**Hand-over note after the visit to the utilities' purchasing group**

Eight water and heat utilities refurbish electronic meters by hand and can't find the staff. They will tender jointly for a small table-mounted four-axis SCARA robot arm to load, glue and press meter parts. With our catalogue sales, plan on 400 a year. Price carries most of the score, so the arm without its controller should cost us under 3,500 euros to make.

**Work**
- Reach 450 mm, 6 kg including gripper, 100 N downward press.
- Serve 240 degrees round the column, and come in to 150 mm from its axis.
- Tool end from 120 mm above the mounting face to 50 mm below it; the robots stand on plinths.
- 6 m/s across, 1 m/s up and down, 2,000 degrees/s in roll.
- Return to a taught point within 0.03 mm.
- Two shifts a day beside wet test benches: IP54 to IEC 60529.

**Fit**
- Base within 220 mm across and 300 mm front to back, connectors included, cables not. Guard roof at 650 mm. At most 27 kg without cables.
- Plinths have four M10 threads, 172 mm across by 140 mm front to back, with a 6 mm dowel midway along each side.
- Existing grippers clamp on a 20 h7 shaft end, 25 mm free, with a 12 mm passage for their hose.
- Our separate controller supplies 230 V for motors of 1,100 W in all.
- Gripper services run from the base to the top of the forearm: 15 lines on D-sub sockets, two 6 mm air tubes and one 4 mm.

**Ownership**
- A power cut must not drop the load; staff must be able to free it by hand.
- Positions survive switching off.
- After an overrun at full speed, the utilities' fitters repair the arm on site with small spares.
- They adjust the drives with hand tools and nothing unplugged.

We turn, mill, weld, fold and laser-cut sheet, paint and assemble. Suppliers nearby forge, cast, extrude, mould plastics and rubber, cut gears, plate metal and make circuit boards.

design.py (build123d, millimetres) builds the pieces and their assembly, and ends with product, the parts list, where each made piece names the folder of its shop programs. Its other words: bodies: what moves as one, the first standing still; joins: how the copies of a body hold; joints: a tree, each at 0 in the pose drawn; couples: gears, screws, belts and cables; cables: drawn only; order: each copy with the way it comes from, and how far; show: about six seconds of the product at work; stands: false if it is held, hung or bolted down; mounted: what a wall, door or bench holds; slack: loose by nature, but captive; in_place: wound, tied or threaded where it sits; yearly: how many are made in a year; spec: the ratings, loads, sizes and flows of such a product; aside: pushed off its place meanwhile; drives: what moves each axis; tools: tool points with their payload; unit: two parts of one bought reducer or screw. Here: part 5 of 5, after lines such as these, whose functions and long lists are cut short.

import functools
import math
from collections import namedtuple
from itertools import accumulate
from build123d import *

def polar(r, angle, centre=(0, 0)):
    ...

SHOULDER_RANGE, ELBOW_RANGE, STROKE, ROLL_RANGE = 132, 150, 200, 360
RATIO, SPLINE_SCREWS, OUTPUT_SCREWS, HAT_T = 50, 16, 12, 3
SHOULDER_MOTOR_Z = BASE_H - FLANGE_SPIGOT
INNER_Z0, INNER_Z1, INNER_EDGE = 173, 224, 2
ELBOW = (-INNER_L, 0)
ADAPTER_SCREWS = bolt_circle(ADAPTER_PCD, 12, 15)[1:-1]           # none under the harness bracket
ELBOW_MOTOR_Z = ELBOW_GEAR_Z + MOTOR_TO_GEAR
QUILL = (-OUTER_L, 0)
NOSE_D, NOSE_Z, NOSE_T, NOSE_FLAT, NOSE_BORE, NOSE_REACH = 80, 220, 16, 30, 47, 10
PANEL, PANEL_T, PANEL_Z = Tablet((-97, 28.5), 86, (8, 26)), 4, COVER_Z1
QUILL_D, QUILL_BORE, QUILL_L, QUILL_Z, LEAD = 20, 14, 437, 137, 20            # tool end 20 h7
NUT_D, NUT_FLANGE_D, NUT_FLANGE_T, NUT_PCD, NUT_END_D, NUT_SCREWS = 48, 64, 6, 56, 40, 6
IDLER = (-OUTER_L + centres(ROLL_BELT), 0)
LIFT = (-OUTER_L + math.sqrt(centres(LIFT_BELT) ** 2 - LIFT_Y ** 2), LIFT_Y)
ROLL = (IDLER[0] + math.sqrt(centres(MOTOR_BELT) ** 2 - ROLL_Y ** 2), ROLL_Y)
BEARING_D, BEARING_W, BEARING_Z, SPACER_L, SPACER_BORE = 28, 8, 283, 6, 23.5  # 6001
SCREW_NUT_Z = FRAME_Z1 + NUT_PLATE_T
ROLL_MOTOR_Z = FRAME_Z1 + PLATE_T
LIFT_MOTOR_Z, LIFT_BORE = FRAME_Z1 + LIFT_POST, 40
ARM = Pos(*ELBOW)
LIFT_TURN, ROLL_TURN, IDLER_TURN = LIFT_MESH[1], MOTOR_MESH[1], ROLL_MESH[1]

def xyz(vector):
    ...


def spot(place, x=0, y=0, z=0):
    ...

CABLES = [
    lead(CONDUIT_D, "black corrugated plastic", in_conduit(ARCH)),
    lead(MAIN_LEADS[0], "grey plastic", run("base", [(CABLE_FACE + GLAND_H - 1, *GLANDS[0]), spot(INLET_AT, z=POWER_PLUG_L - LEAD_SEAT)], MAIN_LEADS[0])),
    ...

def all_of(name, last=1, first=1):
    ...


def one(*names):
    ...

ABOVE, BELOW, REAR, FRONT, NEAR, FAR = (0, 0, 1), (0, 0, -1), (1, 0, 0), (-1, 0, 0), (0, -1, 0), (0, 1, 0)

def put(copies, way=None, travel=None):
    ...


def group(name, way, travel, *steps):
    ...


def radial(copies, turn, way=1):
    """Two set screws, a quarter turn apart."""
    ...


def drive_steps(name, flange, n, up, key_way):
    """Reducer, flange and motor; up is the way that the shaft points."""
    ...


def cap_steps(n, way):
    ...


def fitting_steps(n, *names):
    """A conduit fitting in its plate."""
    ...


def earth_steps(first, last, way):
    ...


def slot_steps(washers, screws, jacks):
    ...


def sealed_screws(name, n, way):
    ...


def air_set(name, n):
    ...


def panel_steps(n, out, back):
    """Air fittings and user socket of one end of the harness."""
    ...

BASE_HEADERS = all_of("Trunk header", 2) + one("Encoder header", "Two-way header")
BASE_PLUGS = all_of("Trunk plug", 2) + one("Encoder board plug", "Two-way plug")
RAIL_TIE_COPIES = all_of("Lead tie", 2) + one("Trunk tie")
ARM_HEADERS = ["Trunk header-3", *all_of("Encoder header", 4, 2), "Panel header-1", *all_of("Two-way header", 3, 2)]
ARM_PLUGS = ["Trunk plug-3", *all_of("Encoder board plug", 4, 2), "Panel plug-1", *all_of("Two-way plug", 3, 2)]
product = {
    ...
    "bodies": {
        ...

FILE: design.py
        "roll rotor": [*one("Roll rotor", "Roll motor pulley"), *all_of("Roll set screw", 2)],
    },
    "joins": [
        ["Flange dowel-1", "Base-1", "press"], ["Stop cushion-1", "Quill well-1", "press"], ["Base cable insert-1", "Conduit fitting-1", "press"],
        ["Rim gasket-1", "Outer arm-1", "glue"], ["Roof gasket-1", "Harness bracket-1", "glue"], ["Well gasket-1", "Quill well-1", "glue"],      # self-adhesive
        ["Shoulder buffer-1", "Shoulder stop-1", "glue"], ["Elbow buffer-1", "Elbow striker-1", "glue"], ["Wiper cap-1", "Quill well-1", "press"],
        ["Collar cushion-1", "Stop collar-1", "glue"], *[[copy, "Inner arm-1", "press"] for copy in all_of("Stop filler", 2)],
        *[[copy, "Lead guard-1", "tie"] for copy in all_of("Cable tie", 2)], *[[copy, "Tie rail-1", "tie"] for copy in RAIL_TIE_COPIES],
        *[[copy, "Intermediate shaft-1", "press"] for copy in all_of("Bearing inner ring", 2)],
        *[[copy, "Quill-1", "clamp"] for copy in all_of("Stop collar", 2)],
        *[[copy, "Electrics rack-1", "press"] for copy in all_of("Board standoff", 4) + all_of("Earth stud", 4)], ["Earth stud-7", "Cable plate-1", "press"],
        *[[copy, "Rear plate-1", "press"] for copy in all_of("Clinch nut", 4) + all_of("Earth stud", 6, 5)], *[[copy, "Board shelf-1", "press"] for copy in all_of("Board standoff", 8, 5)],
        *[[copy, "Harness bracket-1", "press"] for copy in all_of("Long cover standoff", 2) + all_of("Short cover standoff", 2) + ["Earth stud-8"]],
        *[[copy, "Battery board-1", "solder"] for copy in BASE_HEADERS], *[[copy, "Junction board-1", "solder"] for copy in ARM_HEADERS],
        *[[f"{size} blanking plug-{k}", f"{size} air bulkhead-{k}", "press"] for size, count in (("Large", 4), ("Small", 2)) for k in range(1, count + 1)],
        *[[f"{plug}-{k}", motor, "press"] for plug, motors in (
            ("Forward power plug", ["Main stator-1"]), ("Rearward power plug", ["Main stator-2", "Roll stator-1", "Lift stator-1"]),
            ("Forward encoder plug", ["Main encoder-1", "Lift encoder-1"]), ("Rearward encoder plug", ["Main encoder-2", "Roll encoder-1"])) for k, motor in enumerate(motors, 1)],
    ],
    "joints": [
        {"name": name, "type": kind, "on": on, "moves": moves, "at": xyz(point), "axis": [0, 0, 1], **more} for name, kind, on, moves, point, more in [
            ("shoulder", "hinge", "base", "inner arm", (0, 0, INNER_Z0), {"range": [-SHOULDER_RANGE, SHOULDER_RANGE]}),
            ("elbow", "hinge", "inner arm", "outer arm", (*ELBOW, INNER_Z1), {"range": [-ELBOW_RANGE, ELBOW_RANGE]}),
            ("roll", "hinge", "outer arm", "spline nut", spot(ARM, *QUILL, NOSE_Z), {"range": [-ROLL_RANGE, ROLL_RANGE]}),
            ("lift", "slide", "spline nut", "quill", spot(ARM, *QUILL, NOSE_Z), {"range": [-STROKE, 0]}),
            ("shoulder rotor", "hinge", "base", "shoulder rotor", (0, 0, SHOULDER_MOTOR_Z), {}),
            ("elbow rotor", "hinge", "outer arm", "elbow rotor", (*ELBOW, ELBOW_MOTOR_Z), {}),
            ("screw nut", "hinge", "outer arm", "screw nut", spot(ARM, *QUILL, SCREW_NUT_Z), {}),
            ("lift rotor", "hinge", "outer arm", "lift rotor", spot(ARM, *LIFT, LIFT_MOTOR_Z), {}),
            ("intermediate shaft", "hinge", "outer arm", "intermediate shaft", spot(ARM, *IDLER, BEARING_Z), {}),
            ("roll rotor", "hinge", "outer arm", "roll rotor", spot(ARM, *ROLL, ROLL_MOTOR_Z), {}),
            ("swivel", "hinge", "outer arm", "conduit elbow", (*ELBOW, PANEL_Z), {"slack": True})]],
    "couples": [
        {"follows": "shoulder rotor", "drive": "shoulder", "ratio": -RATIO, "between": one("Shoulder wave generator", "Shoulder flexspline"), "unit": True},
        {"follows": "elbow rotor", "drive": "elbow", "ratio": RATIO, "between": one("Elbow wave generator", "Elbow flexspline"), "unit": True},
        {"follows": "screw nut", "drive": "lift", "ratio": -360 / LEAD, "between": one("Screw nut", "Quill"), "unit": True},
        {"follows": "lift rotor", "drive": "screw nut", "between": one("Lift motor pulley", "Screw pulley"), "belt": "Lift belt-1"},
        {"follows": "intermediate shaft", "drive": "roll", "between": one("Pinion pulley", "Spline pulley"), "belt": "Spline belt-1"},
        {"follows": "roll rotor", "drive": "intermediate shaft", "between": one("Roll motor pulley", "Intermediate pulley"), "belt": "Roll motor belt-1"},
    ],

    "drives": [
        {"joint": "shoulder", "by": ["Main stator-1", "Main rotor-1"], "rated": 47, "peak": 127, "speed": 460},
        {"joint": "elbow", "by": ["Main stator-2", "Main rotor-2"], "rated": 33, "peak": 73, "speed": 690},
        {"joint": "lift", "by": one("Lift stator", "Lift rotor"), "rated": 250, "peak": 750, "speed": 1100, "brake": True, "with": "roll"},
        {"joint": "roll", "by": one("Roll stator", "Roll rotor"), "rated": 3.4, "peak": 10, "speed": 2360, "brake": True},
    ],
    "tools": [{"on": "Quill-1", "at": xyz(spot(ARM, *QUILL, QUILL_Z)), "payload_kg": 6}],
    "cables": CABLES,
    "order": [
        put("Base-1"), put("Flange dowel-1", ABOVE, 12), put("Flange seal-1", ABOVE, 12),
        # The shoulder motor goes in with its two leads; their other ends are plugged in through the rear window.
        *group("shoulder drive", ABOVE, 110, *drive_steps("Shoulder", "Shoulder flange-1", 1, ABOVE, REAR), put(one("Forward power plug", "Forward encoder plug"), REAR, 10)),
        put(all_of("Flange screw", 6), ABOVE, 60), put(all_of("Base stop screw", 2), ABOVE, 20),
        *group("rack", BELOW, 130,
               put("Electrics rack-1"), put(all_of("Board standoff", 4) + all_of("Earth stud", 2), FRONT, 12), put(all_of("Earth stud", 4, 3), BELOW, 12), *earth_steps(3, 4, ABOVE),
               {"group": "battery board", "steps": [put("Battery board-1"), put(BASE_HEADERS, REAR, 5)]}, {"put": ["@battery board"], "path": [[2, 0, 0], [0, 0, 8], [30, 0, 0]]},
               put(all_of("Board screw", 4), REAR, 15),
               put("Power socket-1", REAR, 10), put(all_of("Holder screw", 2), REAR, 25), *earth_steps(1, 1, REAR),
               put("Bottom plate-1", BELOW, 10), put(all_of("Rack screw", 3), BELOW, 10), put("Bottom gasket-1", ABOVE, 125)),
        put(all_of("Bottom screw", 8), BELOW, 15),
        *group("inner arm", ABOVE, 50,
               put("Inner arm-1"), *group("shoulder stop", BELOW, 50, put("Shoulder stop-1"), put("Shoulder buffer-1", BELOW, 15)), put("Shoulder stop screw-1", ABOVE, 20),
               put(all_of("Elbow stop", 2), ABOVE, 50), put(all_of("Elbow stop screw", 2), BELOW, 20), put(all_of("Stop filler", 2), ABOVE, 15),
               *group("elbow drive", ABOVE, 35, *drive_steps("Elbow", "Elbow adapter-1", 2, BELOW, NEAR)),
               put(all_of("Elbow output screw", OUTPUT_SCREWS), BELOW, 40), *cap_steps(2, BELOW)),
        put(all_of("Shoulder output screw", OUTPUT_SCREWS), ABOVE, 40), *cap_steps(1, ABOVE),
        *group("outer arm", ABOVE, 120,
               put("Outer arm-1"), *group("striker", BELOW, 10, put("Elbow striker-1"), put("Elbow buffer-1", BELOW, 10)), put(all_of("Striker screw", 2), BELOW, 15),
               put("Drain fitting-2", ABOVE, 50), put("Drain plug-1", BELOW, 10),
               put(one("Spline nut housing", "Spline nut"), BELOW, 30), put(all_of("Spline nut screw", NUT_SCREWS), BELOW, 60), put("Nose housing-1", BELOW, 45), put(all_of("Nose screw", 4), BELOW, 50),
               put("Spline pulley-1", ABOVE, 50), put(all_of("Pulley screw", 4), ABOVE, 55)),
        put(all_of("Adapter screw", len(ADAPTER_SCREWS)), ABOVE, 110),
        *group("intermediate shaft", ABOVE, 45,
               put("Bearing holder-1"),
               # Each bearing is pressed on by its inner ring; the set then slides into the holder.
               *group("bearing set", ABOVE, 65, put("Intermediate shaft-1"), put(one("Bearing outer ring", "Bearing inner ring"), ABOVE, 30), put("Inner spacer-1", ABOVE, 20),
                      put("Bearing spacer-1", ABOVE, 20), put(["Bearing outer ring-2", "Bearing inner ring-2"], ABOVE, 15), put("Shaft circlip-1", ABOVE, 6)),
               put("Bore circlip-1", ABOVE, 6), put("Intermediate key-1", (*polar(1, IDLER_TURN), 0), 25), put("Intermediate pulley-1", BELOW, 35), put("Pinion pulley-1", BELOW, 25),
               put("End washer-3", BELOW, 5), put("Pinion screw-1", BELOW, 15)),
        {"put": ["Spline belt-1"], "in_place": "wound"}, *slot_steps(all_of("Slot washer", 2), all_of("Slot screw", 2), all_of("Tension screw", 2)),
        *group("roll motor", ABOVE, 30,
               put(one("Roll stator", "Roll rotor", "Roll brake", "Roll encoder")), put("Roll motor pulley-1", BELOW, 25), *radial(all_of("Roll set screw", 2), ROLL_TURN, -1),
               put("Roll motor plate-1", BELOW, 30), put(all_of("Roll motor screw", 4), ABOVE, 110)),
        {"put": ["Roll motor belt-1"], "in_place": "wound"}, *slot_steps(all_of("Slot washer", 5, 3), all_of("Slot screw", 5, 3), "Tension screw-3"),
        put("Screw nut plate-1", ABOVE, 20), put(one("Quill", "Screw nut", "Screw nut housing"), ABOVE, 170), put(all_of("Screw nut screw", NUT_SCREWS), ABOVE, 40),
        # The quill is stroked and turned through its whole travel, and only then is the nut plate screwed down.
        put(all_of("Nut plate washer", 4), ABOVE, 20), put(all_of("Nut plate screw", 4), ABOVE, 25),
        put("Screw pulley-1", ABOVE, 270), put(all_of("Pulley screw", 8, 5), ABOVE, 40), put(all_of("Post stud", 3), ABOVE, 20), put(all_of("Lift post", 3), ABOVE, 20),
        *group("lift motor", ABOVE, 130,
               put(one("Lift stator", "Lift rotor", "Lift encoder")), put("Lift motor pulley-1", ABOVE, 40), *radial(all_of("Lift set screw", 2), LIFT_TURN),
               put("Brake hub-1", ABOVE, 15), *radial(all_of("Hub set screw", 2), LIFT_TURN), put("Lift motor plate-1", ABOVE, 45), put(all_of("Motor screw", 12, 9), BELOW, 80),
               put(all_of("Brake post", 3), ABOVE, 45), put("Lead guard-1", FAR, 10), put(all_of("Guard screw", 2), FAR, 12)),
        {"put": ["Lift belt-1"], "in_place": "wound"}, *slot_steps(all_of("Slot washer", 8, 6), all_of("Post screw", 3), "Tension screw-4"),
        put(one("Brake body", "Brake disc"), ABOVE, 15), put(all_of("Brake screw", 3), ABOVE, 25),
        # A cone, stuck in the quill's bore, leads the felt over its end.
        *group("well", ABOVE, 290,
               put("Quill well-1"), put("Quill wiper-1", ABOVE, 85), put("Wiper cap-1", ABOVE, 85), put("Stop cushion-1", ABOVE, 85), put("Drain fitting-1", REAR, 10), put("Well gasket-1", ABOVE, 10)),
        put(all_of("Well screw", 2), ABOVE, 140),
        *group("lower collar", BELOW, 55, put("Stop collar-1"), put("Collar cushion-1", ABOVE, 10)), put("Quill circlip-1", BELOW, 35), put("Collar screw-1", NEAR, 30),
        put("Stop collar-2", ABOVE, 20), put("Quill circlip-2", ABOVE, 10), put("Collar screw-2", FRONT, 30),
        *group("harness bracket", ABOVE, 100,
               put("Harness bracket-1"), put(all_of("Long cover standoff", 2) + all_of("Short cover standoff", 2), FRONT, 12), put("Earth stud-8", REAR, 12),
               *group("junction board", FRONT, 10, put("Board shelf-1"), put(all_of("Board standoff", 8, 5), BELOW, 12),
                      *group("junction headers", ABOVE, 30, put("Junction board-1"), put(ARM_HEADERS, ABOVE, 5)), put(all_of("Board screw", 8, 5), ABOVE, 15)),
               put(all_of("Shelf screw", 2), FRONT, 80), put("Tie rail-1", FRONT, 10), put(all_of("Rail screw", 2), FRONT, 10)),
        *sealed_screws("Bracket screw", 2, REAR), put("Rim gasket-1", ABOVE, 300), put("Roof gasket-1", ABOVE, 10), put("Panel gasket-1", ABOVE, 10),
        # The harness is made and tested on the bench, from the top panel to the conduit plate; its plugs pass the openings under these two.
        *group("top panel", ABOVE, 30,
               put("Top panel-1"), *panel_steps(2, ABOVE, BELOW), put(one("Lamp", "Brake release button"), ABOVE, 20), put(all_of("Panel nut", 8, 7), BELOW, 20),
               *fitting_steps(2, "Swivel base", "Swivel elbow")),
        *sealed_screws("Panel screw", 3, ABOVE), *earth_steps(8, 8, FRONT),
        {"put": ARM_PLUGS[:1], "path": [[0, 0, 7], [-20, 0, 0], [0, 0, 15]]}, put(ARM_PLUGS[1:], ABOVE, 8), put(one("Rearward power plug", "Rearward encoder plug"), NEAR, 10),
        put(["Rearward power plug-2", "Rearward encoder plug-2"], REAR, 10),
        *[{"put": [copy], "path": [[-6, 0, 0], [0, 0, rise], [-15, 0, 0], [0, 70, 0]]} for copy, rise in (("Rearward power plug-3", 24), ("Forward encoder plug-2", 44))],
        {"put": all_of("Cable tie", 2) + RAIL_TIE_COPIES, "in_place": "tied"},
        # For service the arm is folded, which turns the swivel likewise: nine screws out, and the cover slides 150 mm up the conduit, over well and collar.
        {**put("Cover-1", ABOVE, 300), "aside": {"Swivel elbow-1": [-20, 0, 0]}},
        put(all_of("Roof screw", 2) + all_of("Turret screw", 3), ABOVE, 15), put(all_of("Cover washer", 4), REAR, 5), put(all_of("Cover screw", 4), REAR, 15), put(air_set("blanking plug", 2), ABOVE, 20),
        put("Conduit gasket-1", ABOVE, 10),
        *group("conduit plate", ABOVE, 30, put("Conduit plate-1"), *fitting_steps(1, "Conduit fitting"), put("Base cable insert-1", BELOW, 12), put("Insert nut-1", BELOW, 12)),
        *sealed_screws("Conduit plate screw", 4, ABOVE),
        *[{"put": [f"Earth {name}-2"], "path": [[26, 0, 0], [0, -7, 0], [80, 0, 0]]} for name in ("terminal", "washer", "nut")],
        put("Earth terminal-9", REAR, 25), put("Earth washer-9", REAR, 25), put("Earth screw-1", REAR, 35),
        put(all_of("Motor lead plug", 4), REAR, 80), put(["Power plug-1"] + BASE_PLUGS, REAR, 100), put("Rear gasket-1", REAR, 10),
        *group("rear plate", REAR, 70,
               put("Rear plate-1"), put(all_of("Clinch nut", 4), FRONT, 5), put(all_of("Earth stud", 6, 5), REAR, 12), put("Gland seal-3", REAR, 5), put("Battery holder-1", REAR, 65), put("Gland nut-3", FRONT, 60),
               *panel_steps(1, REAR, FRONT), put(air_set("blanking plug", 1), REAR, 20), put("Cable gasket-1", REAR, 10),
               *group("cable plate", REAR, 15, put("Cable plate-1"), put("Earth stud-7", REAR, 12), put(all_of("Gland seal", 2), REAR, 5), put(one("Power gland", "Signal gland"), REAR, 15), put(all_of("Gland nut", 2), FRONT, 15)),
               *sealed_screws("Cable plate screw", 1, REAR), *earth_steps(5, 7, FRONT)),
        put(all_of("Rear screw", 6), REAR, 15), put("Cell-1", REAR, 60), put("Battery cap seal-1", REAR, 5), put("Battery cap-1", REAR, 15),
    ],
    "show": [
        {"move": {"shoulder": 25, "elbow": 70, "roll": -95, "swivel": -70}, "seconds": 0.9}, {"move": {"lift": -125}, "seconds": 0.6}, {"move": {"lift": 0}, "seconds": 0.6},
        {"move": {"shoulder": -40, "elbow": -60, "roll": 280, "swivel": 60}, "seconds": 1.5}, {"move": {"lift": -125}, "seconds": 0.6}, {"move": {"lift": 0}, "seconds": 0.6},
        {"move": {"shoulder": 0, "elbow": 0, "roll": 0, "swivel": 0}, "seconds": 1.2},
    ],
    "stands": False,
    "mounted": ["Base-1"],
    "spec": {"grams": 24000, "volts": 230, "watts": 1100, "ip": 54, "loads": [{"on": "Quill-1", "newtons": 100, "way": [0, 0, 1], "at": xyz(spot(ARM, *QUILL, QUILL_Z))}]},      # the insertion force
}
